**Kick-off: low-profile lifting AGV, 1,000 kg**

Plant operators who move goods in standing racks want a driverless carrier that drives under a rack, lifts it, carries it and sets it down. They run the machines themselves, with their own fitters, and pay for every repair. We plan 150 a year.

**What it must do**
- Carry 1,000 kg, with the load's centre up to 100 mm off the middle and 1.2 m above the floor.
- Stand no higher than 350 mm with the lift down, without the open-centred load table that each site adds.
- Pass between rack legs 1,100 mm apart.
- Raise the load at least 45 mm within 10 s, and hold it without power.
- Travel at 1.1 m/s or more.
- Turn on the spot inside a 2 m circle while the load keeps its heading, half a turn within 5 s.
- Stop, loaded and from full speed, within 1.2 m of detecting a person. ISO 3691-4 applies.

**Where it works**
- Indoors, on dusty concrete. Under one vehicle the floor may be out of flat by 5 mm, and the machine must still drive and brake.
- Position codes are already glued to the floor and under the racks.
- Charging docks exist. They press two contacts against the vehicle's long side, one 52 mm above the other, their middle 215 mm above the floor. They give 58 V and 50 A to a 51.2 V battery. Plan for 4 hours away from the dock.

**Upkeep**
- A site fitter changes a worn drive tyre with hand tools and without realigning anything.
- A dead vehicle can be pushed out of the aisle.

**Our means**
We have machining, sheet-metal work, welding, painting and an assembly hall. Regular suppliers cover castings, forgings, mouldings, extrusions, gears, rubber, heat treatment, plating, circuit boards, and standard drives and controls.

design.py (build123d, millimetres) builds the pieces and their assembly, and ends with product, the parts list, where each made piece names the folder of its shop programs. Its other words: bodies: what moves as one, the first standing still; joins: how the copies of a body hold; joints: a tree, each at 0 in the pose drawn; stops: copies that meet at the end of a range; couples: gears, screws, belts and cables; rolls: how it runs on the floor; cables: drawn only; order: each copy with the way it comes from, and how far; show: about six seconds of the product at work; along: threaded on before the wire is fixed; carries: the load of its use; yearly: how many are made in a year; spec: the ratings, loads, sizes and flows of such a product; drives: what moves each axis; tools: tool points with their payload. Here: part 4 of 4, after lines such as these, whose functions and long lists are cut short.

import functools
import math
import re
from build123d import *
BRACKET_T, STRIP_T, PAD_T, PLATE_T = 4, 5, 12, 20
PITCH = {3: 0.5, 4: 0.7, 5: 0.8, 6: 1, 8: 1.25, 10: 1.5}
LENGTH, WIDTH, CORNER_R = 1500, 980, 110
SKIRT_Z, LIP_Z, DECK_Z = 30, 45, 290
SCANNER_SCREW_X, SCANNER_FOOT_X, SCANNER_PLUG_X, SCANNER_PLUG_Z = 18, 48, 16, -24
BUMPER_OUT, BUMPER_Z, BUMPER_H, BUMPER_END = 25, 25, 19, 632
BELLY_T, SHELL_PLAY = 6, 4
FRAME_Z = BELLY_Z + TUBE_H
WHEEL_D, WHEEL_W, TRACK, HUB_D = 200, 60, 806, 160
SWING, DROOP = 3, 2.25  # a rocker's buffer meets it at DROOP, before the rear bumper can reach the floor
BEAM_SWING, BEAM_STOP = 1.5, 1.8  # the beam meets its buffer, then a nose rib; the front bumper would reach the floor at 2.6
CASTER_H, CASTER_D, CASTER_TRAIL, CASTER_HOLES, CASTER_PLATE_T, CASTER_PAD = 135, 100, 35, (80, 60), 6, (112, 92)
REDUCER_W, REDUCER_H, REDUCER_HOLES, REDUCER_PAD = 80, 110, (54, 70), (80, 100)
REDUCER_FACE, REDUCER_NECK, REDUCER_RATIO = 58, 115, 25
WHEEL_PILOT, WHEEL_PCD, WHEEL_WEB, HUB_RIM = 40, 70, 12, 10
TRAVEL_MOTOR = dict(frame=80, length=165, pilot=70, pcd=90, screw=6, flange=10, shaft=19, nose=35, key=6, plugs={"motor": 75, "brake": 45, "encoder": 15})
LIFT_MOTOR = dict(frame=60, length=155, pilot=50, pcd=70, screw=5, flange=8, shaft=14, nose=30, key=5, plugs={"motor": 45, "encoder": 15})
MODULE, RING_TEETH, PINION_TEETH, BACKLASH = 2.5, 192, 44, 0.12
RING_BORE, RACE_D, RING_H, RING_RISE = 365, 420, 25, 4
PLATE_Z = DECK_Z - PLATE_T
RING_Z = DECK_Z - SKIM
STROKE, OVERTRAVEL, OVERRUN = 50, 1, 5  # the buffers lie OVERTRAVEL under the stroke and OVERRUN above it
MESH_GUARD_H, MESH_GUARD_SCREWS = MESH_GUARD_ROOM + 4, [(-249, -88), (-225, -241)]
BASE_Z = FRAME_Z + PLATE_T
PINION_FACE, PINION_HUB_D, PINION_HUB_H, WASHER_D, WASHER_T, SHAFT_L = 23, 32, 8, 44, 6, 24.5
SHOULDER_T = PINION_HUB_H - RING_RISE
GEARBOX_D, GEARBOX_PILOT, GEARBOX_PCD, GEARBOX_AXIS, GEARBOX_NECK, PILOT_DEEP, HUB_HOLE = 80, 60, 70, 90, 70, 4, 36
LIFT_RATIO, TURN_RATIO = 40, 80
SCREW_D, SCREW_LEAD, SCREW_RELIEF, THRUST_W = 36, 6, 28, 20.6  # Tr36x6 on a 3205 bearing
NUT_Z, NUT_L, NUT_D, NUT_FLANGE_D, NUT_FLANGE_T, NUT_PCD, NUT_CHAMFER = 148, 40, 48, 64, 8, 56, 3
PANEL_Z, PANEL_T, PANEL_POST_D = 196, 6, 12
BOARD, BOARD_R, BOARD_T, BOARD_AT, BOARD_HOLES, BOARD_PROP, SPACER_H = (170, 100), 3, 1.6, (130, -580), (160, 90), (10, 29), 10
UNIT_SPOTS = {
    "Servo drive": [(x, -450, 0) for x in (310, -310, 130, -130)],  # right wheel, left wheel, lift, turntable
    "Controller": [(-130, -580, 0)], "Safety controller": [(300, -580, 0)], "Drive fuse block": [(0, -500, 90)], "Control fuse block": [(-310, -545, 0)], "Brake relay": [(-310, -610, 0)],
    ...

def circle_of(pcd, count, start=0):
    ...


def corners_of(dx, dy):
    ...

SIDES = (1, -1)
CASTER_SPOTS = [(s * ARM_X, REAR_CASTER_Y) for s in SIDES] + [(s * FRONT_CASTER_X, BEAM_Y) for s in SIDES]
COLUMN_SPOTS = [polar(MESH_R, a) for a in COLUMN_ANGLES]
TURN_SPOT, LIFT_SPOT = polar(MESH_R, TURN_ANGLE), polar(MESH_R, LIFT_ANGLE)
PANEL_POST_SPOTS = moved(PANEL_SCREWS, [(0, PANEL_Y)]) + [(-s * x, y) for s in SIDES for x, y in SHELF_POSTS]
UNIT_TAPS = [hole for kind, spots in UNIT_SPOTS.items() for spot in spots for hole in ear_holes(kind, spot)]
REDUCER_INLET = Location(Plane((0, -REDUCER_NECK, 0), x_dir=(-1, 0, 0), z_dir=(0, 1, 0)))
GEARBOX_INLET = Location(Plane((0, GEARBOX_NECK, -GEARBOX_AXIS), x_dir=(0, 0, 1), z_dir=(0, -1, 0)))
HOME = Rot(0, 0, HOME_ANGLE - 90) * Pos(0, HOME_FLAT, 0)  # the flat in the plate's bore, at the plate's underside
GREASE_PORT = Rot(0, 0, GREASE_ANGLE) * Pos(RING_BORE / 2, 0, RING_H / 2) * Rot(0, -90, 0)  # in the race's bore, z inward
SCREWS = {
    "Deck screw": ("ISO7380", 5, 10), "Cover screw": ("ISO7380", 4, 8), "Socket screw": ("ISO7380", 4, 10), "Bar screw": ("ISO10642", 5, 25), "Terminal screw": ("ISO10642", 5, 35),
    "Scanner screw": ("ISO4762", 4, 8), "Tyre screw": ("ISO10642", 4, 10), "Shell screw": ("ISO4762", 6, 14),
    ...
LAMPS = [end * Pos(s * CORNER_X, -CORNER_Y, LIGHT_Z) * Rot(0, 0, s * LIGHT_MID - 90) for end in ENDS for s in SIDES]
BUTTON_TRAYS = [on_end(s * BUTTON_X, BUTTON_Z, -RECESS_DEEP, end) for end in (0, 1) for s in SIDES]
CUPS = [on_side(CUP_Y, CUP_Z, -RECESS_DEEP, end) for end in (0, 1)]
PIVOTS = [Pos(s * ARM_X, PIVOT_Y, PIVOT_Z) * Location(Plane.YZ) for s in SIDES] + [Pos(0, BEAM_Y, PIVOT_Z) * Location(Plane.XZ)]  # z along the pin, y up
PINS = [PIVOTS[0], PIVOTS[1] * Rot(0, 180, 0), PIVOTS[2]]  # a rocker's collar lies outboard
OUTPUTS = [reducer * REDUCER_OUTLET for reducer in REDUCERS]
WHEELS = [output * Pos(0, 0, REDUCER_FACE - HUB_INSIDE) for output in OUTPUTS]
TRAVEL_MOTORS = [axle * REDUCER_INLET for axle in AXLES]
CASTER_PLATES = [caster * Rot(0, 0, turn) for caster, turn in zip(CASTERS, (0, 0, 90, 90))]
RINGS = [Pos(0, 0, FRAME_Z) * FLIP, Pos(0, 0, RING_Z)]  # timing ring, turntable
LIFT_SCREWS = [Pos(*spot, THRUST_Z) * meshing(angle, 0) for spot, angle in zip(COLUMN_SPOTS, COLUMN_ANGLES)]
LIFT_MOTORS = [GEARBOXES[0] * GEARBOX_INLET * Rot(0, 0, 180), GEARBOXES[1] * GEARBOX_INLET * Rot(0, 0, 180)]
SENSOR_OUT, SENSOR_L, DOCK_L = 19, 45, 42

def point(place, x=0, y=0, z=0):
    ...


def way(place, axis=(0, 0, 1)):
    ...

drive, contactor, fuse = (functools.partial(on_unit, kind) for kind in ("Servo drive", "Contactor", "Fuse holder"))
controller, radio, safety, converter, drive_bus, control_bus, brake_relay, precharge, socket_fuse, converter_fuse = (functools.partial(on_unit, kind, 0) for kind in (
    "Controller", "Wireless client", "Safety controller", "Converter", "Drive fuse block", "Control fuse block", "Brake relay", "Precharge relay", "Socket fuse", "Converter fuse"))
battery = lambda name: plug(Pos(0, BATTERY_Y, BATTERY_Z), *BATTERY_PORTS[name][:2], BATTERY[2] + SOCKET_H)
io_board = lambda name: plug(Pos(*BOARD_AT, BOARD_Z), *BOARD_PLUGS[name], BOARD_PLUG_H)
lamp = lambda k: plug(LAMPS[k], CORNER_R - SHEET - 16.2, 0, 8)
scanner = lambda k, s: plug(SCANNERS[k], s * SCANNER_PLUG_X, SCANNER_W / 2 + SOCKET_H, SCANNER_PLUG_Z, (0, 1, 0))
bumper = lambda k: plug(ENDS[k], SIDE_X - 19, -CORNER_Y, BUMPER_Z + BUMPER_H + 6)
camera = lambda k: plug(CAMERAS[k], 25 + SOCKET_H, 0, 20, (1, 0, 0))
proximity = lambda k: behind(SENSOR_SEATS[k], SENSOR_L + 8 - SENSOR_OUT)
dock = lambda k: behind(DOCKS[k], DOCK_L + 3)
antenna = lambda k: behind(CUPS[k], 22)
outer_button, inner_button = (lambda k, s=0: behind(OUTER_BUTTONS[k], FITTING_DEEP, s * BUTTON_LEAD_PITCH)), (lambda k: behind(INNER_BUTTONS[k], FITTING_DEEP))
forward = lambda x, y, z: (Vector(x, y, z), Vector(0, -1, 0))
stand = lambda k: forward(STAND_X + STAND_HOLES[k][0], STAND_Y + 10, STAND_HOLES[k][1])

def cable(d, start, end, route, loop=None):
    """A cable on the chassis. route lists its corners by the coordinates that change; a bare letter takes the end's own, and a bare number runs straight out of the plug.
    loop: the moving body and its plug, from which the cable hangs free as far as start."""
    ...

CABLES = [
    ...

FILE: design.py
    # safety circuit
    cable(4, outer_button(0), safety("front_stop"), "y-650 z262 y x"),
    cable(4, outer_button(2), safety("rear_stop"), "y650 z266 x280 x300z254 x410 y130 y110z274 y x"),
    cable(4, inner_button(0), safety("front_reset"), "y-640 x z262 y"),
    cable(4, inner_button(2), safety("rear_reset"), "y650 z258 x280 x300z250 x410 y120 y100z262 y-90 x400y-110 y x"),
    cable(4, bumper(0), safety("front_bumper"), "z70 x410 z262 y x"),
    cable(4, bumper(1), safety("rear_bumper"), "z70 x-430 z160 y650z180 z202 x-420z222 z238 y420 x-400y400 y-220 y-240z234 y-610 z274 x270 x290y x"),
    cable(6, scanner(0, 1), safety("front_scanner"), "y-640 x50 x70y-650 x90 x110z206 x z270 y"),
    cable(6, scanner(1, -1), safety("rear_scanner"), "y640 z254 x380 y340 x390y320 y-420 x y-480 y-500z270 y"),
    cable(6, safety("drive_1"), drive(0, "safety"), "z270 x y"),
    cable(6, safety("drive_2"), drive(1, "safety"), "z270 x170 y-520 x y"),
    cable(6, safety("drive_3"), drive(2, "safety"), "z270 x y"),
    cable(6, safety("drive_4"), drive(3, "safety"), "z270 y-510 x200 x180z262 x30 x0y x"),
    cable(4, safety("coil_1"), contactor(0, "coil"), "z274 y-600 x-410 y x"),
    cable(4, safety("coil_2"), contactor(1, "coil"), "z274 y-470 x-390 y280 y300z262 y410 x-380y430 y540 x y"),
    cable(4, safety("coil_3"), contactor(2, "coil"), "z266 x390 y-560 y-530z248 y340 x y360 y390z258 y"),
    cable(4, proximity(3), drive(2, "limit"), "y110 x-50 y80 y50z218 y-390 z254 x y"),
    cable(4, safety("precharge"), precharge("coil"), "z266 x20 y-550 y-530z250 y-470 x-350 x-370z262 x-400 y420 y440z254 y520 xy540 y"),
    cable(4, safety("controller"), controller("safety"), "z266 x230 x210y x"),
    # data
    cable(4, controller("bus"), drive(1, "bus_in"), "z262 x-180 y x"),
    cable(4, drive(1, "bus_out"), drive(3, "bus_in"), "z254 x"),
    cable(4, drive(3, "bus_out"), drive(2, "bus_in"), "z254 x"),
    cable(4, drive(2, "bus_out"), drive(0, "bus_in"), "z254 x"),
    cable(4, scanner(0, -1), controller("front_scanner"), "y-640 x-80 x-100y-650 x z262 y"),
    cable(4, scanner(1, 1), controller("rear_scanner"), "y640 z254 x-380 y250 y230z258 y-330 x-400y-350 y-470 y-490z254 y x-240 x-220z262 x"),
    cable(4, battery("data"), controller("battery"), "z250 y410 y390z246 y360 x-250 x-270y340 x-400 y-220 y-240z250 y x-370 x-350z274 x"),
    cable(4, camera(0), controller("camera_up"), "x50 y-20 y-40z214 y-100 x-50 y-520 z262 y x"),
    cable(4, camera(1), controller("camera_down"), "x50 z242 y-270 y-290z218 y-520 z262 x y"),
    cable(4, outer_button(1), controller("pendant"), "y-650 x z262 y"),
    cable(4, controller("radio"), radio("data"), "z262 y-360 x-250 x-270y-340 x-360 y x"),
    cable(4, antenna(0), radio("right"), "x420 z210 y390 x190 x170y380 x-170 x-190y390 x z254 y"),
    cable(4, antenna(1), radio("left"), "x-390 z254 y x"),
    # inputs and outputs of the board
    cable(4, proximity(0), io_board("lift down"), "y110 z214 x-280 x-308z242 x-345 x-365z238 x-390 y-230 x-400y-250 y-430 x60 y-500 x y"),
    cable(4, proximity(1), io_board("lift up"), "y110 x-210 x-230z218 x-275 x-303z246 x-390 y-230 x-400y-250 y-470 x70 y x"),
    cable(4, stand(2), io_board("home"), "y-230 y-270z214 y-330 y-370z245 y-450 x y", ("lift", proximity(2), forward(-36, 135, 236))),
    cable(4, dock(0), io_board("dock low"), "x410 z246 y x"),
    cable(4, dock(1), io_board("dock high"), "x400 y-630 z242 x220 x200y x"),
    cable(4, inner_button(1), io_board("front start"), "y-650 z246 y x"),
    cable(4, inner_button(3), io_board("rear start"), "y630 z254 x370 y310 x380y290 y-340 y-360z238 y-430 x y-460 y-480z246 y"),
    cable(4, io_board("front right lamp"), lamp(0), "z238 x220 x240y-630 x y"),
    cable(4, io_board("front left lamp"), lamp(1), "z230 y-630z250 z266 x-430 z234 y-660 xy-680 y"),
    cable(4, io_board("rear left lamp"), lamp(2), "z242 y-500 x-400 y410 x-420y430 y650 xy670 y"),
    cable(4, io_board("rear right lamp"), lamp(3), "z242 y-430 x390 y-360 x380y-340 y310 y330z262 y650 x y"),
]


# ================================================================ product
def copies(name, first, last=None):
    return [f"{name}-{k}" for k in range(first, (last or first) + 1)]


def nth(name, k, each=1):
    """The copies that belong to the k-th of several like units, from 0."""
    return copies(name, k * each + 1, (k + 1) * each)


def made(name, material, finish):
    return {name: {"folder": name.lower().replace(" ", "_"), "material": material, "finish": finish}}


def bought(name, what, finish, grams, material="steel", **more):
    return {name: {"bought": what, "finish": finish, "grams": grams, "material": material, **more}}


def thread(male, d, pitch, start, end):
    return {"male": male, "d": d, "pitch": pitch, "from": list(start), "to": list(end)}


def tapped(spots, d, z0, z1, frame=Pos()):
    return [thread(False, d, PITCH[d], point(frame, x, y, z0), point(frame, x, y, z1)) for x, y in spots]


YELLOW, GREY, BLACK, ZINC = "#f5cf05 paint", "#26282b paint", "black plastic", "zinc steel"
DC01, S235, S355, ALU = "steel DC01", "mild steel S235", "structural steel S355", "aluminium 6061-T6"
REDUCER = "right-angle bevel planetary reducer 25:1, flange output for 6 kN radial, 160 N m, two dowel holes in each foot"
GEARBOX = "right-angle planetary gearbox size 80, {}:1, 130 N m and 190 peak, taper roller output for 5 kN radial, spline 6 x 21 x 25"
MOTOR_750 = "servo motor 48 V 750 W 2.39 N m 3000 rpm, 80 mm frame, with 24 V holding brake of 2.4 N m and sin-cos safety encoder"
MOTOR_600 = "servo motor 48 V 600 W 1.91 N m 3000 rpm, 60 mm frame, with 24 V holding brake and multi-turn absolute encoder"
SLEWING_RING = "four-point ball slewing bearing 365 x 485 x 29, sealed, external gear module 2.5, 192 teeth, a locating hole and a radial slot"
CASTER = "twin-wheel swivel castor 100 mm, polyurethane, 400 kg, plate holes 80 x 60"
THRUST_BEARING = "double-row angular contact ball bearing 3205-2RS, 25 x 52 x 20.6"
PIVOT_BEARING = "spherical plain bearing GE 25 UK-2RS, 25 x 42 x 20, PTFE lined, 51 kN"
BUTTON_THREAD = [thread(True, 22, 1, (0, 0, 0), (0, 0, -16))]
GEARBOX_THREADS = tapped(circle_of(GEARBOX_PCD, 4, 45), 6, 0, -14) + tapped(circle_of(LIFT_MOTOR["pcd"], 4, 45), 5, 0, 12, GEARBOX_INLET)
SHAFT_THREAD = tapped([(0, 0)], 8, PLATE_T - SHOULDER_T + SHAFT_L, PLATE_T - SHOULDER_T + SHAFT_L - 19)

PIECES = {}
for names, material, finish in (
        (("Charging side skin", "Switch side skin", "End skin", "Apron", "Slot floor", "Slot roof", "Slot wall", "Button tray", "Socket tray", "Cup floor", "Deck lap", "Deck lip",
          "Scanner cover", "Home bracket"), DC01, YELLOW),
        (("Cup wall", "End rim", "Side rim", "Shell foot", "Front deck", "Rear deck"), S235, YELLOW), (("Lift plate",), S355, YELLOW),
        (("Belly plate", "Long tube", "Cross tube", "Nose rib", "Pivot rib", "Pivot pad", "Rocker arm", "Cross beam", "Reducer pad", "Caster pad", "Pivot pin", "Beam pin"), S355, GREY),
        (("Deck post", "Deck rail", "Deck prop", "Gear guard", "Seat block", "Dowel block", "Panel post", "Bumper rail"), S235, GREY), (("Wire plate", "Battery tray"), DC01, GREY),
        (("Scanner bracket", "Battery strap", "Wheel cover", "Cable duct", "Limit flag"), DC01, ZINC), (("Limit bracket", "Cable stand", "Tyre ring"), S235, ZINC), (("Camera bridge",), S235, GREY),
        (("Pedestal", "Ram flange"), S355, "blackened steel"), (("Wheel hub",), "steel C45", "blackened steel"), (("End washer", "Stop washer"), "steel C45", ZINC), (("Ram",), "steel C45", "chrome"),
        (("Lift screw",), "alloy steel 42CrMo4", "steel"), (("Pinion", "Drive pinion"), "case-hardening steel 16MnCr5", "blackened steel"), (("Lift nut",), "phosphor bronze", "bronze"),
        (("Lift base", "Column"), ALU, "black anodised aluminium"), (("Panel", "Power shelf", "Charging shelf"), ALU, "aluminium"), (("Terminal sleeve",), "brass C360", "tin"),
        (("Stop ring", "Nut buffer"), "rubber NBR", "black rubber"), (("Right lift skirt", "Left lift skirt"), "aluminium 5052-H32", GREY),
        (("Lens",), "acrylic", "#1ef03c plastic"), (("Light trap",), "ABS", BLACK), (("Charging plate", "Charging backing", "Mesh guard"), "acetal (POM)", BLACK), (("Charging bar",), "copper", "copper"), (("IO board",), "FR4", "green plastic")):
    for name in names:
        PIECES |= made(name, material, finish)
PIECES |= {name: {"bought": f"{standard} M{d}x{length}"} for name, (standard, d, length) in SCREWS.items()}
for name in ("Deck screw", "Plate screw", "Socket screw", "Home screw", "Pinion screw", "Gearbox screw"):
    PIECES[name]["finish"] = ZINC
for name in ("Bar screw", "Terminal screw"):
    PIECES[name] |= {"finish": "brass", "material": "brass"}
PIECES |= {
    "Bar nut": {"bought": "ISO7040 M5"}, "Camera nut": {"bought": "ISO10511 M4"}, "Scanner nut": {"bought": "ISO10511 M4"},
    "Caster nut": {"bought": "ISO7040 M8"}, "Clinch nut": {"bought": "CLINCH M4"}, "Scanner stud": {"bought": "STUD M4x10"}, "Sensor nut": {"bought": "ISO4035 M12x1"}, "Dowel": {"bought": "ISO2338 8x30"},
    "Ring dowel": {"bought": "ISO2338 6x24"}, **bought("Spring washer", "conical spring washer DIN 6796 M5", ZINC, 1), **bought("Grease plug", "blanking plug 30 mm", "black rubber", 9, "rubber"),
    **bought("Grease nipple", "grease nipple DIN 71412 A M6, black zinc", "blackened steel", 3, threads=[thread(True, 6, 1, (0, 0, 0), (0, 0, -5.5))]),
    **bought("Pivot bearing inner", PIVOT_BEARING, "steel", 60), **bought("Pivot bearing outer", PIVOT_BEARING, "steel", 55),
    "Pedestal dowel": {"bought": "ISO2338 8x20"}, "Reducer dowel": {"bought": "ISO2338 6x20"}, **bought("Stop pin", "spring pin ISO 8752 4x12", "blackened steel", 1),
    **bought("Diamond pin", "diamond locating pin 6 x 20, hardened, shank m6, head g6", "steel", 4),
    **bought("Dock nut", "sensor nut M18x1", BLACK, 2, "PA6", threads=[thread(False, 18, 1, (0, 0, 0), (0, 0, 5))]),
    **bought("Button nut", "panel nut M22x1", ZINC, 6, threads=[thread(False, 22, 1, (0, 0, 0), (0, 0, 4))]),
    **bought("Antenna nut", "panel nut M16x1.5", ZINC, 8, threads=[thread(False, 16, 1.5, (0, 0, 0), (0, 0, 5))]),
    **bought("Spacer", "hexagon spacer M3x10, male and female", "brass", 2, "brass", threads=[thread(True, 3, 0.5, (0, 0, 0), (0, 0, -PANEL_T)), *tapped([(0, 0)], 3, SPACER_H, SPACER_H - 7)]),
    **bought("Key", "parallel key DIN 6885 A 6x6x20", "steel", 5),
    **bought("Thrust bearing inner", THRUST_BEARING, "steel", 65), **bought("Thrust bearing outer", THRUST_BEARING, "steel", 115),
    **bought("Guide bush", "wrapped bronze plain bush 65 x 70 x 40", "bronze", 180, "bronze"),
    **bought("Buffer", "rubber buffer 25 x 30, 70 Shore A, with M6 stud", "black rubber", 24, "rubber", threads=[thread(True, 6, 1, (0, 0, 0), (0, 0, -BELLY_T))]),
    **bought("Grommet", "slit cable grommet 11 x 16 x 2", "black rubber", 2, "rubber"), **bought("Stand grommet", "slit cable grommet 11 x 16 x 4", "black rubber", 2, "rubber"),
    **bought("Shell washer", "heavy washer DIN 7349 M6", ZINC, 5), **bought("Cable lug", "tubular cable lug 16 mm2, M5, tinned", "tin", 7, "copper"),
    **bought("Foam pad", "self-adhesive EPDM foam strip 50 x 6", "black rubber", 12, "foam"),
    **bought("Bumper", "safety switching edge 25 x 19, EPDM, self-adhesive foot, 8k2 end resistor", "black rubber", 520, "rubber"),
    **bought("Tyre", "press-on tyre 200 x 60 - 160, polyurethane 93 Shore A on a steel band", "#b4501e plastic", 1300, "polyurethane"),
    **bought("Caster plate", CASTER, ZINC, 750), **bought("Caster fork", CASTER, ZINC, 800),
    **bought("Caster wheels", CASTER, "#b4501e plastic", 900, "polyurethane"),
    **bought("Reducer housing", REDUCER, "aluminium", 3400, "aluminium", threads=[
        *tapped(circle_of(TRAVEL_MOTOR["pcd"], 4, 45), 6, 0, 14, REDUCER_INLET), *(t for s in SIDES for t in tapped(corners_of(*REDUCER_HOLES), 8, s * REDUCER_H / 2, s * (REDUCER_H / 2 - 16)))]),
    **bought("Reducer output", REDUCER, "steel", 1900, threads=tapped(circle_of(WHEEL_PCD, 6), 8, REDUCER_FACE, REDUCER_FACE - 15)), **bought("Reducer input", REDUCER, "steel", 280),
    **bought("Travel motor", MOTOR_750, "black paint", 2700, "aluminium"), **bought("Travel rotor", MOTOR_750, "steel", 800),
    **bought("Lift motor", MOTOR_600, "black paint", 1700, "aluminium"), **bought("Lift rotor", MOTOR_600, "steel", 450),
    **{name: piece for axis, ratio in (("Lift", LIFT_RATIO), ("Turn", TURN_RATIO)) for name, piece in (
        bought(f"{axis} gearbox", GEARBOX.format(ratio), "black paint", 2700, threads=GEARBOX_THREADS) | bought(f"{axis} gearbox output", GEARBOX.format(ratio), "steel", 1200, threads=SHAFT_THREAD)
        | bought(f"{axis} gearbox input", GEARBOX.format(ratio), "steel", 140)).items()},
    **bought("Inner race", SLEWING_RING, "steel", 6400, threads=tapped([(0, 0)], 6, 0, -8, GREASE_PORT)), **bought("Toothed race", SLEWING_RING, "steel", 7900), **bought("Race seal", SLEWING_RING, "black rubber", 25, "rubber"),
    **bought("LED strip", "LED strip 24 V 2 W, green, IP65, with plug", "white plastic", 15, "PC"),
    **bought("Scanner", "safety laser scanner 24 V 4 W, 270 degrees, switched field sets, warning output, Ethernet", BLACK, 250, "PC", threads=tapped([(s * SCANNER_SCREW_X, 0) for s in SIDES], 4, 0, -9)),
    **bought("Camera", "code reading camera 24 V 3 W with ring light", "black paint", 160, "aluminium"),
    **bought("Proximity sensor", "inductive sensor M12x1, 24 V, NPN, normally open", "chrome", 25, "brass", threads=[thread(True, 12, 1, (0, 0, 0), (0, 0, -SENSOR_L))]),
    **bought("Dock sensor", "photoelectric sensor M18x1, 24 V, NPN", "#3a2420 plastic", 25, "PBT", threads=[thread(True, 18, 1, (0, 0, 0), (0, 0, -DOCK_L))]),
    **bought("Stop button", "emergency stop button 22 mm, three NC contacts, 24 V 3 A", "#c8102e plastic", 45, "PC", threads=BUTTON_THREAD),
    **bought("Push button", "push button 22 mm, 24 V 3 A", "chrome", 35, threads=BUTTON_THREAD),
    **bought("Brake release", "key switch 22 mm, spring return, key free only when off, one NO and one NC contact, 24 V 3 A", BLACK, 35, "PC", threads=BUTTON_THREAD),
    **bought("Pendant socket", "panel socket 22 mm, 8 pins, with dust cap on a strap", BLACK, 30, "PA6", threads=BUTTON_THREAD),
    **bought("Charging socket", "charging socket 60 V 30 A, two touch-proof poles and four pilot pins, with cap", BLACK, 160, "PA6"),
    **bought("Isolator", "battery isolator switch 60 V 200 A", BLACK, 220, "PA6"),
    **bought("Antenna", "dome antenna 2.4 and 5 GHz, M16 stud", "white plastic", 70, "ASA", threads=[thread(True, 16, 1.5, (0, 0, 0), (0, 0, -14))]),
    **bought("Battery", "LiFePO4 battery pack 51.2 V 50 Ah, 150 A peak, with BMS protection and thermistors", "#1f4e9c paint", 27000),
    **bought("Servo drive", "servo drive 48 V 25 A, 75 A peak, bus to 72 V, CANopen, 24 V logic supply, STO, safe brake output, limit input, encoder output", "black paint", 480, "aluminium"),
    **bought("Controller", "vehicle controller 24 V 20 W, fanless, with inertial sensor", "aluminium", 1000, "aluminium"),
    **bought("Wireless client", "wireless client and Ethernet switch 24 V 5 W", "black paint", 280, "aluminium"),
    **bought("Safety controller", "safety controller 24 V 6 W with speed monitor, 28 safe inputs, 24 safe outputs", "#f0c000 plastic", 450, "PA6"),
    **bought("Terminal block", "single-pole distribution block 160 A, five terminals, covered", "grey plastic", 140, "PA6"),
    **bought("Drive fuse block", "two-pole distribution block 80 V 150 A, five fused ways: 4 x 32 A, 40 A", "grey plastic", 300, "PA6"),
    **bought("Control fuse block", "two-pole distribution block 24 V, six fused ways: 5 A, 3 A, 4 x 1 A", "grey plastic", 110, "PA6"),
    **bought("Contactor", "DC contactor 80 V 150 A with two mirror contacts, coil 24 V 3 W", BLACK, 300, "PA6"),
    **bought("Precharge relay", "precharge relay 80 V with resistor 22 ohm 50 W, stud terminals and its own 5 A fuse, coil 24 V 1 W", BLACK, 110, "PA6"),
    **bought("Brake resistor", "brake chopper 60 V with resistor 1.5 ohm 100 W, 2400 W peak, 2.4 kJ a stop, with thermal cut-out", "aluminium", 380, "aluminium"),
    **bought("Brake relay", "safety relay 24 V 2 W, two force-guided contacts in series, 6 A, with diode-coupled release input", "#f0c000 plastic", 160, "PA6"),
    **bought("Brake battery", "buffer battery 24 V 1.1 Ah with charger, 3 A fuse, BMS protection and thermistor", BLACK, 380, "ABS"),
    **bought("Fuse holder", "bolt-down fuse 80 V 80 A in its holder", BLACK, 110, "PA6"),
    **bought("Socket fuse", "bolt-down fuse 80 V 32 A in its holder", BLACK, 90, "PA6"), **bought("Converter fuse", "bolt-down fuse 80 V 10 A in its holder", BLACK, 90, "PA6"),
    **bought("Converter", "DC converter 48 V to 24 V 200 W", "aluminium", 520, "aluminium")}

ROCKERS = ("right rocker", "left rocker", "cross beam")
CASTER_NAMES = ("rear right", "rear left", "front right", "front left")
CASTERS_OF, PIN_NAMES = ([0], [1], [2, 3]), ("Pivot pin-1", "Pivot pin-2", "Beam pin-1")
BODIES = {"chassis": ["Belly plate-1"]}
for k, name in enumerate(ROCKERS):
    BODIES[name] = [PIN_NAMES[k]] + nth("Pivot bearing inner", k, 2) + [c for n in CASTERS_OF[k] for c in nth("Caster pad", n) + nth("Caster plate", n) + nth("Caster screw", n, 4) + nth("Caster nut", n, 4)]
BODIES["cross beam"] += ["Cross beam-1"]
for k, side in enumerate(("right", "left")):
    BODIES[f"{side} rocker"] += nth("Rocker arm", k) + nth("Reducer pad", k) + nth("Reducer dowel", k) + nth("Diamond pin", k) + nth("Reducer housing", k) + nth("Reducer screw", k, 4) + nth("Travel motor", k) + nth("Travel motor screw", k, 4)
    BODIES[f"{side} wheel"] = nth("Reducer output", k) + nth("Wheel hub", k) + nth("Tyre", k) + nth("Tyre ring", k) + nth("Tyre screw", k, 6) + nth("Wheel screw", k, 6)
    BODIES[f"{side} rotor"] = nth("Travel rotor", k) + nth("Reducer input", k)
for k, name in enumerate(CASTER_NAMES):
    BODIES[f"{name} fork"], BODIES[f"{name} caster"] = nth("Caster fork", k), nth("Caster wheels", k)
for k in range(4):
    BODIES[f"screw {k + 1}"] = [c for name in ("Lift screw", "Thrust bearing inner", "Key", "Pinion", "End washer", "Pinion screw", "Stop screw", "Stop washer", "Stop pin") for c in nth(name, k)]
for k, axis in enumerate(("Lift", "Turn")):
    BODIES[f"{axis.lower()} pinion"] = [f"{axis} gearbox output-1", *nth("Drive pinion", k), *nth("End washer", k + 4), *nth("Pinion screw", k + 4)]
    BODIES[f"{axis.lower()} rotor"] = [f"{axis} gearbox input-1", *nth("Lift rotor", k)]
BODIES["timing ring"], BODIES["turntable"] = ["Toothed race-1"], ["Toothed race-2"]
BODIES["lift"] = ["Lift plate-1", "Inner race-2", "Race seal-2", "Turn gearbox-1", "Lift motor-2", "Home bracket-1", "Limit flag-1", "Proximity sensor-3", "Sensor nut-3", "Sensor nut-7",
                  "Grease nipple-2", "Mesh guard-1", *copies("Guard screw", 1, 2), "Right lift skirt-1", "Left lift skirt-1", *copies("Skirt screw", 1, 8),
                  *(c for name in ("Lift nut", "Nut buffer", "Ram", "Ram flange") for c in copies(name, 1, 4)), *(c for name in ("Nut screw", "Flange screw", "Plate screw") for c in copies(name, 1, 16)),
                  *nth("Ring screw", 1, 6), *nth("Gearbox screw", 1, 4), *nth("Lift motor screw", 1, 4), *copies("Home screw", 1, 2), *copies("Flag screw", 1, 2)]


def joined(how, host, *others):
    return [[other, host, how] for other in others]


# The chassis and the rockers are MAG fillet welds, the shell is TIG welded (its rims from below), the deck's laps and lip and the ducts are spot welds.
JOINS = joined("weld", "Belly plate-1", *copies("Long tube", 1, 2), *copies("Cross tube", 1, 2), *copies("Seat block", 1, 6), *copies("Dowel block", 1, 2), *copies("Nose rib", 1, 2),
               *copies("Pivot rib", 1, 4), *copies("Pivot pad", 1, 3), *copies("Panel post", 1, len(PANEL_POST_SPOTS)), *copies("Bumper rail", 1, 2), "Battery tray-1", "Gear guard-1")
JOINS += joined("weld", "Cross tube-1", *copies("Nose rib", 1, 2)) + joined("weld", "Rear deck-1", *copies("Deck lap", 1, 2)) + joined("weld", "Front deck-1", "Deck lip-1")
JOINS += joined("weld", "Long tube-1", "Deck post-1", "Deck post-4") + joined("weld", "Long tube-2", "Deck post-2", "Deck post-3")
JOINS += joined("weld", "Deck rail-1", "Deck post-3", "Deck post-4") + joined("weld", "Deck rail-2", "Deck post-1", "Deck post-2")
JOINS += [["Wire plate-1", "Deck post-4", "weld"], ["Wire plate-2", "Deck post-3", "weld"], ["Foam pad-1", "Battery strap-1", "glue"]] + joined("snap", "Cable stand-1", *copies("Stand grommet", 1, 3))
JOINS += joined("press", "Lift base-1", *copies("Ring dowel", 1, 2), "Grease plug-1")
SIDE_SKINS = ("Charging side skin-1", "Switch side skin-1")
for k in (0, 1):
    n = k + 1
    JOINS += joined("weld", f"Long tube-{n}", *copies("Cross tube", 1, 2), f"Pivot pad-{n}", *nth("Pivot rib", k, 2), f"Deck prop-{n}", f"Seat block-{n}", f"Seat block-{5 - n}")
    JOINS += joined("weld", f"Pivot pad-{n}", *nth("Pivot rib", k, 2)) + joined("weld", f"Wheel cover-{n}", f"Cable duct-{n}")
    JOINS += joined("weld", f"Cross tube-{n}", f"Seat block-{7 - n}", f"Dowel block-{3 - n}") + joined("weld", "Pivot pad-3", f"Nose rib-{n}")
    JOINS += joined("weld", SIDE_SKINS[k], *copies("End skin", 1, 2), *copies("Apron", 1, 2), f"Socket tray-{n}", f"Cup wall-{n}", f"Side rim-{n}", *nth("Shell foot", k, 4))
    JOINS += joined("weld", f"End skin-{n}", f"Apron-{n}", f"Slot roof-{n}", f"End rim-{n}", *nth("Button tray", k, 2)) + joined("weld", f"Apron-{n}", f"Slot floor-{n}")
    JOINS += joined("weld", f"Slot wall-{n}", f"Slot floor-{n}", f"Slot roof-{n}") + joined("weld", f"Cup wall-{n}", f"Cup floor-{n}")
    JOINS += joined("weld", f"Rocker arm-{n}", f"Reducer pad-{n}", f"Caster pad-{n}") + joined("weld", "Cross beam-1", f"Caster pad-{n + 2}")
    JOINS += joined("glue", f"End skin-{n}", *nth("Lens", k, 2)) + joined("glue", f"Bumper rail-{n}", f"Bumper-{n}") + joined("snap", f"Wire plate-{n}", *nth("Grommet", k, 3))
    JOINS += joined("press", f"End skin-{n}", *nth("Clinch nut", k, 2)) + joined("press", f"Socket tray-{n}", *nth("Clinch nut", n, 4)) + joined("press", f"Slot roof-{n}", *nth("Scanner stud", k, 2))
    JOINS += [[f"Light trap-{n}", f"Slot floor-{n}", "glue"], [f"Tyre-{n}", f"Wheel hub-{n}", "press"], [f"Dowel-{n}", f"Dowel block-{n}", "press"]]
    JOINS += joined("press", f"Reducer pad-{n}", f"Reducer dowel-{n}", f"Diamond pin-{n}")
for k, arm in enumerate(("Rocker arm-1", "Rocker arm-2", "Cross beam-1")):
    JOINS += joined("weld", arm, PIN_NAMES[k]) + joined("press", PIN_NAMES[k], *nth("Pivot bearing inner", k, 2)) + joined("press", f"Pivot pad-{k + 1}", *nth("Pedestal dowel", k, 2))
for n in range(1, 5):
    JOINS += [[f"LED strip-{n}", f"Lens-{n}", "glue"], [f"Guide bush-{n}", f"Column-{n}", "press"], [f"Stop ring-{n}", f"Column-{n}", "glue"], [f"Thrust bearing inner-{n}", f"Lift screw-{n}", "press"]]
    JOINS += [[f"Nut buffer-{n}", f"Lift nut-{n}", "glue"], [f"Stop pin-{n}", f"Lift screw-{n}", "press"]]

X, Y, Z = [1, 0, 0], [0, 1, 0], [0, 0, 1]


def hinge(name, on, where, axis, **more):
    return {"name": name, "type": "hinge", "on": on, "moves": name, "at": list(where), "axis": list(axis), **more}

# A buffer gives up to half a degree beyond its first touch, where the range ends
RANGES = ([-SWING, DROOP], [-SWING, DROOP], [-BEAM_SWING, BEAM_SWING])
JOINTS = [hinge(name, "chassis", point(pivot), axis, range=swing, holds_by="load") for name, pivot, axis, swing in zip(ROCKERS, PIVOTS, (X, X, Y), RANGES)]
STOPS = [{"joint": name, "at": end, "between": [arm, f"Buffer-{2 * k + n}"]}
         for k, (name, arm, s) in enumerate(zip(ROCKERS, ("Rocker arm-1", "Rocker arm-2", "Cross beam-1"), (1, 1, -1))) for n, end in enumerate(RANGES[k][::s], 1)]
# The couples lead from each axis back to its rotor; the power runs the other way
COUPLES = []
for k, side in enumerate(("right", "left")):
    JOINTS += [hinge(f"{side} wheel", f"{side} rocker", point(WHEELS[k], 0, 0, WHEEL_W / 2), X), hinge(f"{side} rotor", f"{side} rocker", point(TRAVEL_MOTORS[k]), Y)]
    COUPLES += [{"follows": f"{side} rotor", "drive": f"{side} wheel", "ratio": SIDES[k] * REDUCER_RATIO, "between": [f"Reducer input-{k + 1}", f"Reducer output-{k + 1}"], "unit": True}]
for name, carrier, (x, y) in zip(CASTER_NAMES, (*ROCKERS, ROCKERS[2]), CASTER_SPOTS):
    JOINTS += [hinge(f"{name} fork", carrier, (x, y, CASTER_H - 15), Z), hinge(f"{name} caster", f"{name} fork", (x, y + CASTER_TRAIL, CASTER_D / 2), X)]
JOINTS += [{"name": "lift", "type": "slide", "on": "chassis", "moves": "lift", "at": [0, 0, PLATE_Z], "axis": Z, "range": [-OVERTRAVEL, STROKE + OVERRUN]},
           *(hinge(f"screw {k + 1}", "chassis", point(screw), Z) for k, screw in enumerate(LIFT_SCREWS)),
           hinge("timing ring", "chassis", (0, 0, FRAME_Z - RING_H / 2), Z), hinge("lift pinion", "chassis", (*LIFT_SPOT, BASE_Z), Z),
           hinge("lift rotor", "chassis", point(LIFT_MOTORS[0]), way(LIFT_MOTORS[0])),
           hinge("turntable", "lift", (0, 0, RING_Z + RING_H / 2), Z), hinge("turn pinion", "lift", (*TURN_SPOT, PLATE_Z), Z), hinge("turn rotor", "lift", point(LIFT_MOTORS[1]), way(LIFT_MOTORS[1]))]
STOPS += [{"joint": "lift", "at": -OVERTRAVEL, "between": ["Ram flange-1", "Stop ring-1"]}, {"joint": "lift", "at": STROKE + OVERRUN, "between": ["Nut buffer-1", "Stop washer-1"]}]
MESH = RING_TEETH / PINION_TEETH
COUPLES += [*({"follows": f"screw {n}", "drive": "lift", "ratio": -360 / SCREW_LEAD, "between": [f"Lift screw-{n}", f"Lift nut-{n}"]} for n in range(1, 5)),
            {"follows": "timing ring", "drive": "screw 1", "ratio": -1 / MESH, "between": ["Toothed race-1", "Pinion-1"]},
            *({"follows": f"screw {n}", "drive": "timing ring", "ratio": -MESH, "between": [f"Pinion-{n}", "Toothed race-1"]} for n in range(2, 5)),
            {"follows": "lift pinion", "drive": "timing ring", "ratio": -MESH, "between": ["Drive pinion-1", "Toothed race-1"]},
            {"follows": "lift rotor", "drive": "lift pinion", "ratio": LIFT_RATIO, "between": ["Lift gearbox input-1", "Lift gearbox output-1"], "unit": True},
            {"follows": "turn pinion", "drive": "turntable", "ratio": -MESH, "between": ["Drive pinion-2", "Toothed race-2"]},
            {"follows": "turn rotor", "drive": "turn pinion", "ratio": TURN_RATIO, "between": ["Turn gearbox input-1", "Turn gearbox output-1"], "unit": True}]

# Wheels: 2.39 N m x 25 x 0.9, held to 1.1 m/s by the controller. Lift: 1.91 N m x 40 x 0.85 into Tr36x6 at an efficiency of 0.3. Turntable: 1.91 N m x 349 x 0.85. The drives limit the peaks to what the gearing bears.
# Grip: the tyres carry 40% of the loaded weight at rest and 38% in a stop, either way. The 0.7 m/s2 ramp needs a friction of 0.19, or 0.23 with the load at its limit; above a creep the wheels get 70 N m at most.
# Load limit: its centre within 100 mm of the ring's axis and 1.2 m of the floor, reckoned with 0.9 m/s2 in a stop and 0.5 sideways in bends, where the controller allows 0.7 and 0.2. The rated load would tilt the chassis onto a buffer at 200 mm in a stop, 310 at rest.
DRIVES = [*({"joint": f"{side} wheel", "by": [f"Travel motor-{n}", f"Travel rotor-{n}"], "rated": 54, "peak": 150, "speed": 631, "brake": True} for n, side in ((1, "right"), (2, "left"))),
          {"joint": "lift", "by": ["Lift motor-1", "Lift rotor-1"], "rated": 20000, "peak": 30000, "speed": 7.5, "brake": True},
          {"joint": "turntable", "by": ["Lift motor-2", "Lift rotor-2"], "rated": 560, "peak": 800, "speed": 51, "brake": True}]

UP, DOWN = [0, 0, 1], [0, 0, -1]


def step(names, side=None, travel=40, **more):
    names = [names] if isinstance(names, str) else names
    return {"put": names} if side is None else {"put": names, "from": list(side), "travel": travel, **more}


def group(name, *steps):
    return {"group": name, "steps": list(steps)}


def back(direction):
    return [-v for v in direction]


def axle_unit(k):
    """A rocker or the cross beam, complete with bearings, pedestals, casters and drive."""
    n, collar, casters = k + 1, way(PINS[k]), CASTERS_OF[k]
    steps = [step("Cross beam-1" if k == 2 else f"Rocker arm-{n}"), step([f"Caster pad-{c + 1}" for c in casters] + [f"Reducer pad-{n}"] * (k < 2), DOWN), step(PIN_NAMES[k], collar, 90)]
    for m, side in ((2 * k + 1, back(collar)), (2 * k + 2, collar)):
        steps += [step([f"Pivot bearing inner-{m}", f"Pivot bearing outer-{m}"], side), step(f"Pedestal-{m}", side)]
    for c in casters:
        steps += [step([f"{name}-{c + 1}" for name in ("Caster plate", "Caster fork", "Caster wheels")], DOWN), step([f"Caster nut-{4 * c + m}" for m in (1, 4)], way(CASTER_PLATES[c], X)),
                  step([f"Caster nut-{4 * c + m}" for m in (2, 3)], back(way(CASTER_PLATES[c], X))), step(nth("Caster screw", c, 4), UP)]
    if k < 2:
        out = way(OUTPUTS[k])
        steps += [step([f"Reducer dowel-{n}", f"Diamond pin-{n}"], DOWN), step([f"Reducer {part}-{n}" for part in ("housing", "output", "input")], DOWN), step(nth("Reducer screw", k, 4), UP),
                  step([f"Travel motor-{n}", f"Travel rotor-{n}"], back(Y), 50), step(nth("Travel motor screw", k, 4), back(Y), 170),
                  group(f"wheel {n}", step(f"Wheel hub-{n}"), step(f"Tyre-{n}", out, 70), step(f"Tyre ring-{n}", out), step(nth("Tyre screw", k, 6), out)),
                  step(f"@wheel {n}", out), step(nth("Wheel screw", k, 6), out, 60)]
    return [group(ROCKERS[k] + " unit", *steps), step(f"@{ROCKERS[k]} unit", UP, 320), step(nth("Pedestal screw", k, 4), UP, 120)]


def jack(k):
    """One lifting column on the lift base."""
    n = k + 1
    return [group(f"spindle {n}", step(f"Lift screw-{n}"), step([f"Thrust bearing inner-{n}", f"Thrust bearing outer-{n}"], DOWN, 60), step(f"Key-{n}", way(LIFT_SCREWS[k], X), 15)),
            step(f"@spindle {n}", UP, 60), group(f"guide {n}", step(f"Column-{n}"), step(f"Guide bush-{n}", UP, 50), step(f"Stop ring-{n}", UP)), step(f"@guide {n}", UP, 140), step(nth("Column screw", k, 4), DOWN),
            group(f"ram {n}", step(f"Ram-{n}"), step(f"Lift nut-{n}", DOWN, 50), step(nth("Nut screw", k, 4), DOWN)), step(f"@ram {n}", UP, 130, lead=SCREW_LEAD, at=[*COLUMN_SPOTS[k], NUT_Z]),
            step(f"Nut buffer-{n}", UP, 80), step(f"Stop pin-{n}", UP), step(f"Stop washer-{n}", UP), step(f"Stop screw-{n}", UP), step(f"Ram flange-{n}", UP), step(nth("Flange screw", k, 4), UP)]


def geared_motor(k, axis, side):
    """Gearbox and motor, screwed together and then to their plate from the given side."""
    tail = back(way(LIFT_MOTORS[k]))
    return [group(f"{axis.lower()} drive", step([f"{axis} gearbox{part}-1" for part in ("", " output", " input")]), step([f"Lift motor-{k + 1}", f"Lift rotor-{k + 1}"], tail),
                  step(nth("Lift motor screw", k, 4), tail, 160)), step(f"@{axis.lower()} drive", side, 60), step(nth("Gearbox screw", k, 4), back(side))]


def slewing_ring(k, side):
    return [step([f"{name}-{k + 1}" for name in ("Inner race", "Race seal", "Toothed race")], side), step(nth("Ring screw", k, 6), side), step(f"Grease nipple-{k + 1}", way(RINGS[k] * GREASE_PORT))]


def pinions(names, first, last, side):
    return [step(names, side), *(step(copies(name, first, last), side) for name in ("End washer", "Pinion screw"))]


def barrel(sensor, front_nut, back_nut, out):
    return [step(sensor, out, 70), step(front_nut, out), step(back_nut, back(out), 45)]


def shell_end(k):
    n, out = k + 1, way(BUTTON_TRAYS[2 * k])
    return [group(f"end {n}", step(f"End skin-{n}"), step(nth("Clinch nut", k, 2), back(out)), step(f"Apron-{n}", DOWN), step(f"Slot floor-{n}", back(out), 120),
                  group(f"roof {n}", step(f"Slot roof-{n}"), step(nth("Scanner stud", k, 2), DOWN, 15)), step(f"@roof {n}", back(out), 120), step(f"Slot wall-{n}", back(out), 50),
                  step(nth("Button tray", k, 2), back(out), 100), step(f"End rim-{n}", UP))]


def shell_side(k):
    n, inward = k + 1, back(way(CUPS[k]))
    return [group(f"side {n}", step(SIDE_SKINS[k]), group(f"tray {n}", step(f"Socket tray-{n}"), step(nth("Clinch nut", n, 4), inward)), step(f"@tray {n}", inward),
                  step([f"Cup wall-{n}", f"Side rim-{n}", *nth("Shell foot", k, 4)], inward), step(f"Cup floor-{n}", inward))]


def shell_fittings(k):
    n, out, side = k + 1, way(BUTTON_TRAYS[2 * k]), way(CUPS[k])
    steps = [{"put": [f"{name}-{m + 1}"], "path": [[-130 * v for v in way(LAMPS[m], X)], [0, 0, 110]]} for m in (2 * k, 2 * k + 1) for name in ("Lens", "LED strip")]
    steps += [step(f"Light trap-{n}", DOWN), step([f"Stop button-{n}", ("Pendant socket-1", "Brake release-1")[k], *nth("Push button", k, 2)], out, 80), step(nth("Button nut", k, 2) + nth("Button nut", k + 2, 2), back(out), 45),
              group(f"scanner {n}", step(f"Scanner-{n}"), step(f"Scanner bracket-{n}", UP, 60), step(nth("Scanner screw", k, 2), UP)),
              {"put": [f"@scanner {n}"], "path": [[0, 0, 45], [-100 * v for v in out]]}, step(nth("Scanner nut", k, 2), UP),
              step(f"Scanner cover-{n}", out), step(nth("Cover screw", k, 2), out),
              step([("Charging socket-1", "Isolator-1")[k], f"Antenna-{n}"], side, 80), step(nth("Socket screw", k, 4), side), step(f"Antenna nut-{n}", back(side))]
    return steps


ORDER = [
    step("Belly plate-1"), step("Gear guard-1", UP), step(copies("Cross tube", 1, 2), UP), step(copies("Long tube", 1, 2), UP, 70),
    step([*copies("Seat block", 1, 6), *copies("Dowel block", 1, 2), *copies("Pivot pad", 1, 3), "Battery tray-1"], UP, 70), step(copies("Nose rib", 1, 2) + copies("Pivot rib", 1, 4), UP, 70),
    step("Bumper rail-1", back(Y), 130), step("Bumper rail-2", Y, 130), step(copies("Panel post", 1, len(PANEL_POST_SPOTS)) + copies("Deck post", 1, 4) + copies("Deck prop", 1, 2), UP), step(copies("Deck rail", 1, 2), UP),
    step(copies("Wire plate", 1, 2), back(Y)), step(copies("Grommet", 1, 6), Y, 15), step(copies("Buffer", 1, 6) + copies("Dowel", 1, 2) + copies("Pedestal dowel", 1, 6), UP),
    *(s for k in range(3) for s in axle_unit(k)),
    *(s for n in (1, 2) for s in (group(f"cover {n}", step(f"Wheel cover-{n}"), step(f"Cable duct-{n}", UP)), step(f"@cover {n}", UP, 200))), step(copies("Wheel cover screw", 1, 8), UP),
    group("lift module", step("Lift base-1"), step(copies("Ring dowel", 1, 2), DOWN), *slewing_ring(0, DOWN),
          *(s for k in range(4) for s in jack(k)), *geared_motor(0, "Lift", UP), *pinions([*copies("Pinion", 1, 4), "Drive pinion-1"], 1, 5, DOWN), step("Grease plug-1", UP),
          step(["Camera bridge-1", "Limit bracket-1", "Cable stand-1"], UP), step(copies("Bracket screw", 1, 8), UP), step(copies("Stand grommet", 1, 3), Y, 15),
          step("Camera-1", UP), step("Camera-2", DOWN, 120),
          step(copies("Camera screw", 1, 2), UP), step(copies("Camera nut", 1, 2), DOWN, 120),
          *barrel(copies("Proximity sensor", 1, 2), copies("Sensor nut", 1, 2), copies("Sensor nut", 5, 6), Y), *barrel("Proximity sensor-4", "Sensor nut-4", "Sensor nut-8", Y)),
    step("@lift module", UP, 240), step(copies("Base screw", 1, 8), UP),
    group("turntable unit", step("Lift plate-1"), step("Home bracket-1", back(way(HOME, Y))), step(copies("Home screw", 1, 2), back(way(HOME, Y))),
          *barrel("Proximity sensor-3", "Sensor nut-3", "Sensor nut-7", UP), step("Limit flag-1", DOWN), step(copies("Flag screw", 1, 2), DOWN),
          step(["Right lift skirt-1", "Left lift skirt-1"], DOWN), step(copies("Skirt screw", 1, 8), DOWN), *geared_motor(1, "Turn", DOWN)),
    step("@turntable unit", UP, 160), step(copies("Plate screw", 1, 16), UP), *slewing_ring(1, UP), *pinions("Drive pinion-2", 6, 6, UP), step("Mesh guard-1", UP), step(copies("Guard screw", 1, 2), UP),
    step(["Panel-1", "Power shelf-1", "Charging shelf-1"], UP, 100), step(copies("Panel screw", 1, len(PANEL_POST_SPOTS)), UP),
    step([c for kind, spots in UNIT_SPOTS.items() for c in copies(kind, 1, len(spots))] + copies("Spacer", 1, 6), UP, 100), step(copies("Unit screw", 1, len(UNIT_TAPS)), UP),
    step("IO board-1", UP), step(copies("Board screw", 1, 6), UP),
    step("Battery-1", UP, 260), group("strap", step("Battery strap-1"), step("Foam pad-1", DOWN, 210)), step("@strap", UP, 260), step(copies("Strap screw", 1, 2), UP),
    step("Bumper-1", back(Y), 130), step("Bumper-2", Y, 130),
    group("shell", *shell_side(0), step("@side 1"), *shell_end(0), step("@end 1", back(Y)), *shell_end(1), step("@end 2", Y), *shell_side(1), step("@side 2", back(X)),
          *shell_fittings(0), *shell_fittings(1), *barrel(copies("Dock sensor", 1, 2), copies("Dock nut", 1, 2), copies("Dock nut", 3, 4), X),
          step("Charging plate-1", X), step(copies("Charging bar", 1, 2), X), step("Charging backing-1", back(X), 130),
          step(copies("Bar screw", 1, 2) + copies("Terminal screw", 1, 2), X), *(step(copies(name, 1, count), back(X), 130) for name, count in (("Terminal sleeve", 2), ("Cable lug", 2), ("Spring washer", 2), ("Bar nut", 4)))),
    step("@shell", UP, 320), step(copies("Shell washer", 1, 8), UP), step(copies("Shell screw", 1, 8), UP),
    group("rear deck", step("Rear deck-1"), step(copies("Deck lap", 1, 2), DOWN)), step("@rear deck", UP), group("front deck", step("Front deck-1"), step("Deck lip-1", UP)), step("@front deck", UP), step(copies("Deck screw", 1, 20), UP)]

product = {
    "name": "Low-profile lifting AGV",
    "yearly": 150,
    "pieces": PIECES, "bodies": BODIES, "joins": JOINS, "joints": JOINTS, "stops": STOPS, "couples": COUPLES, "drives": DRIVES,
    "tools": [{"on": "Toothed race-2", "at": [0, 0, RING_Z + RING_RISE + RING_H], "payload_kg": 1000}],
    "carries": [{"on": ["Toothed race-2"], "newtons": 9810}],
    "rolls": {"along": back(Y), "wheels": [["right wheel", "Tyre-1"], ["left wheel", "Tyre-2"], *([f"{name} caster", f"Caster wheels-{k + 1}"] for k, name in enumerate(CASTER_NAMES))]},
    "cables": CABLES,
    "order": ORDER,
    "show": [{"light": True, "seconds": 0.3}, {"move": {"roll": 500}, "seconds": 1.3}, {"move": {"lift": STROKE}, "seconds": 1.5}, {"move": {"turntable": 180}, "seconds": 1.5},
             {"move": {"roll": 0}, "seconds": 1.3}, {"move": {"lift": 0}, "seconds": 1.2}],
    "spec": {"size": [WIDTH, LENGTH + 2 * BUMPER_OUT, DECK_Z + MESH_GUARD_H], "volts": 51.2,
             "grams": 338000},
}
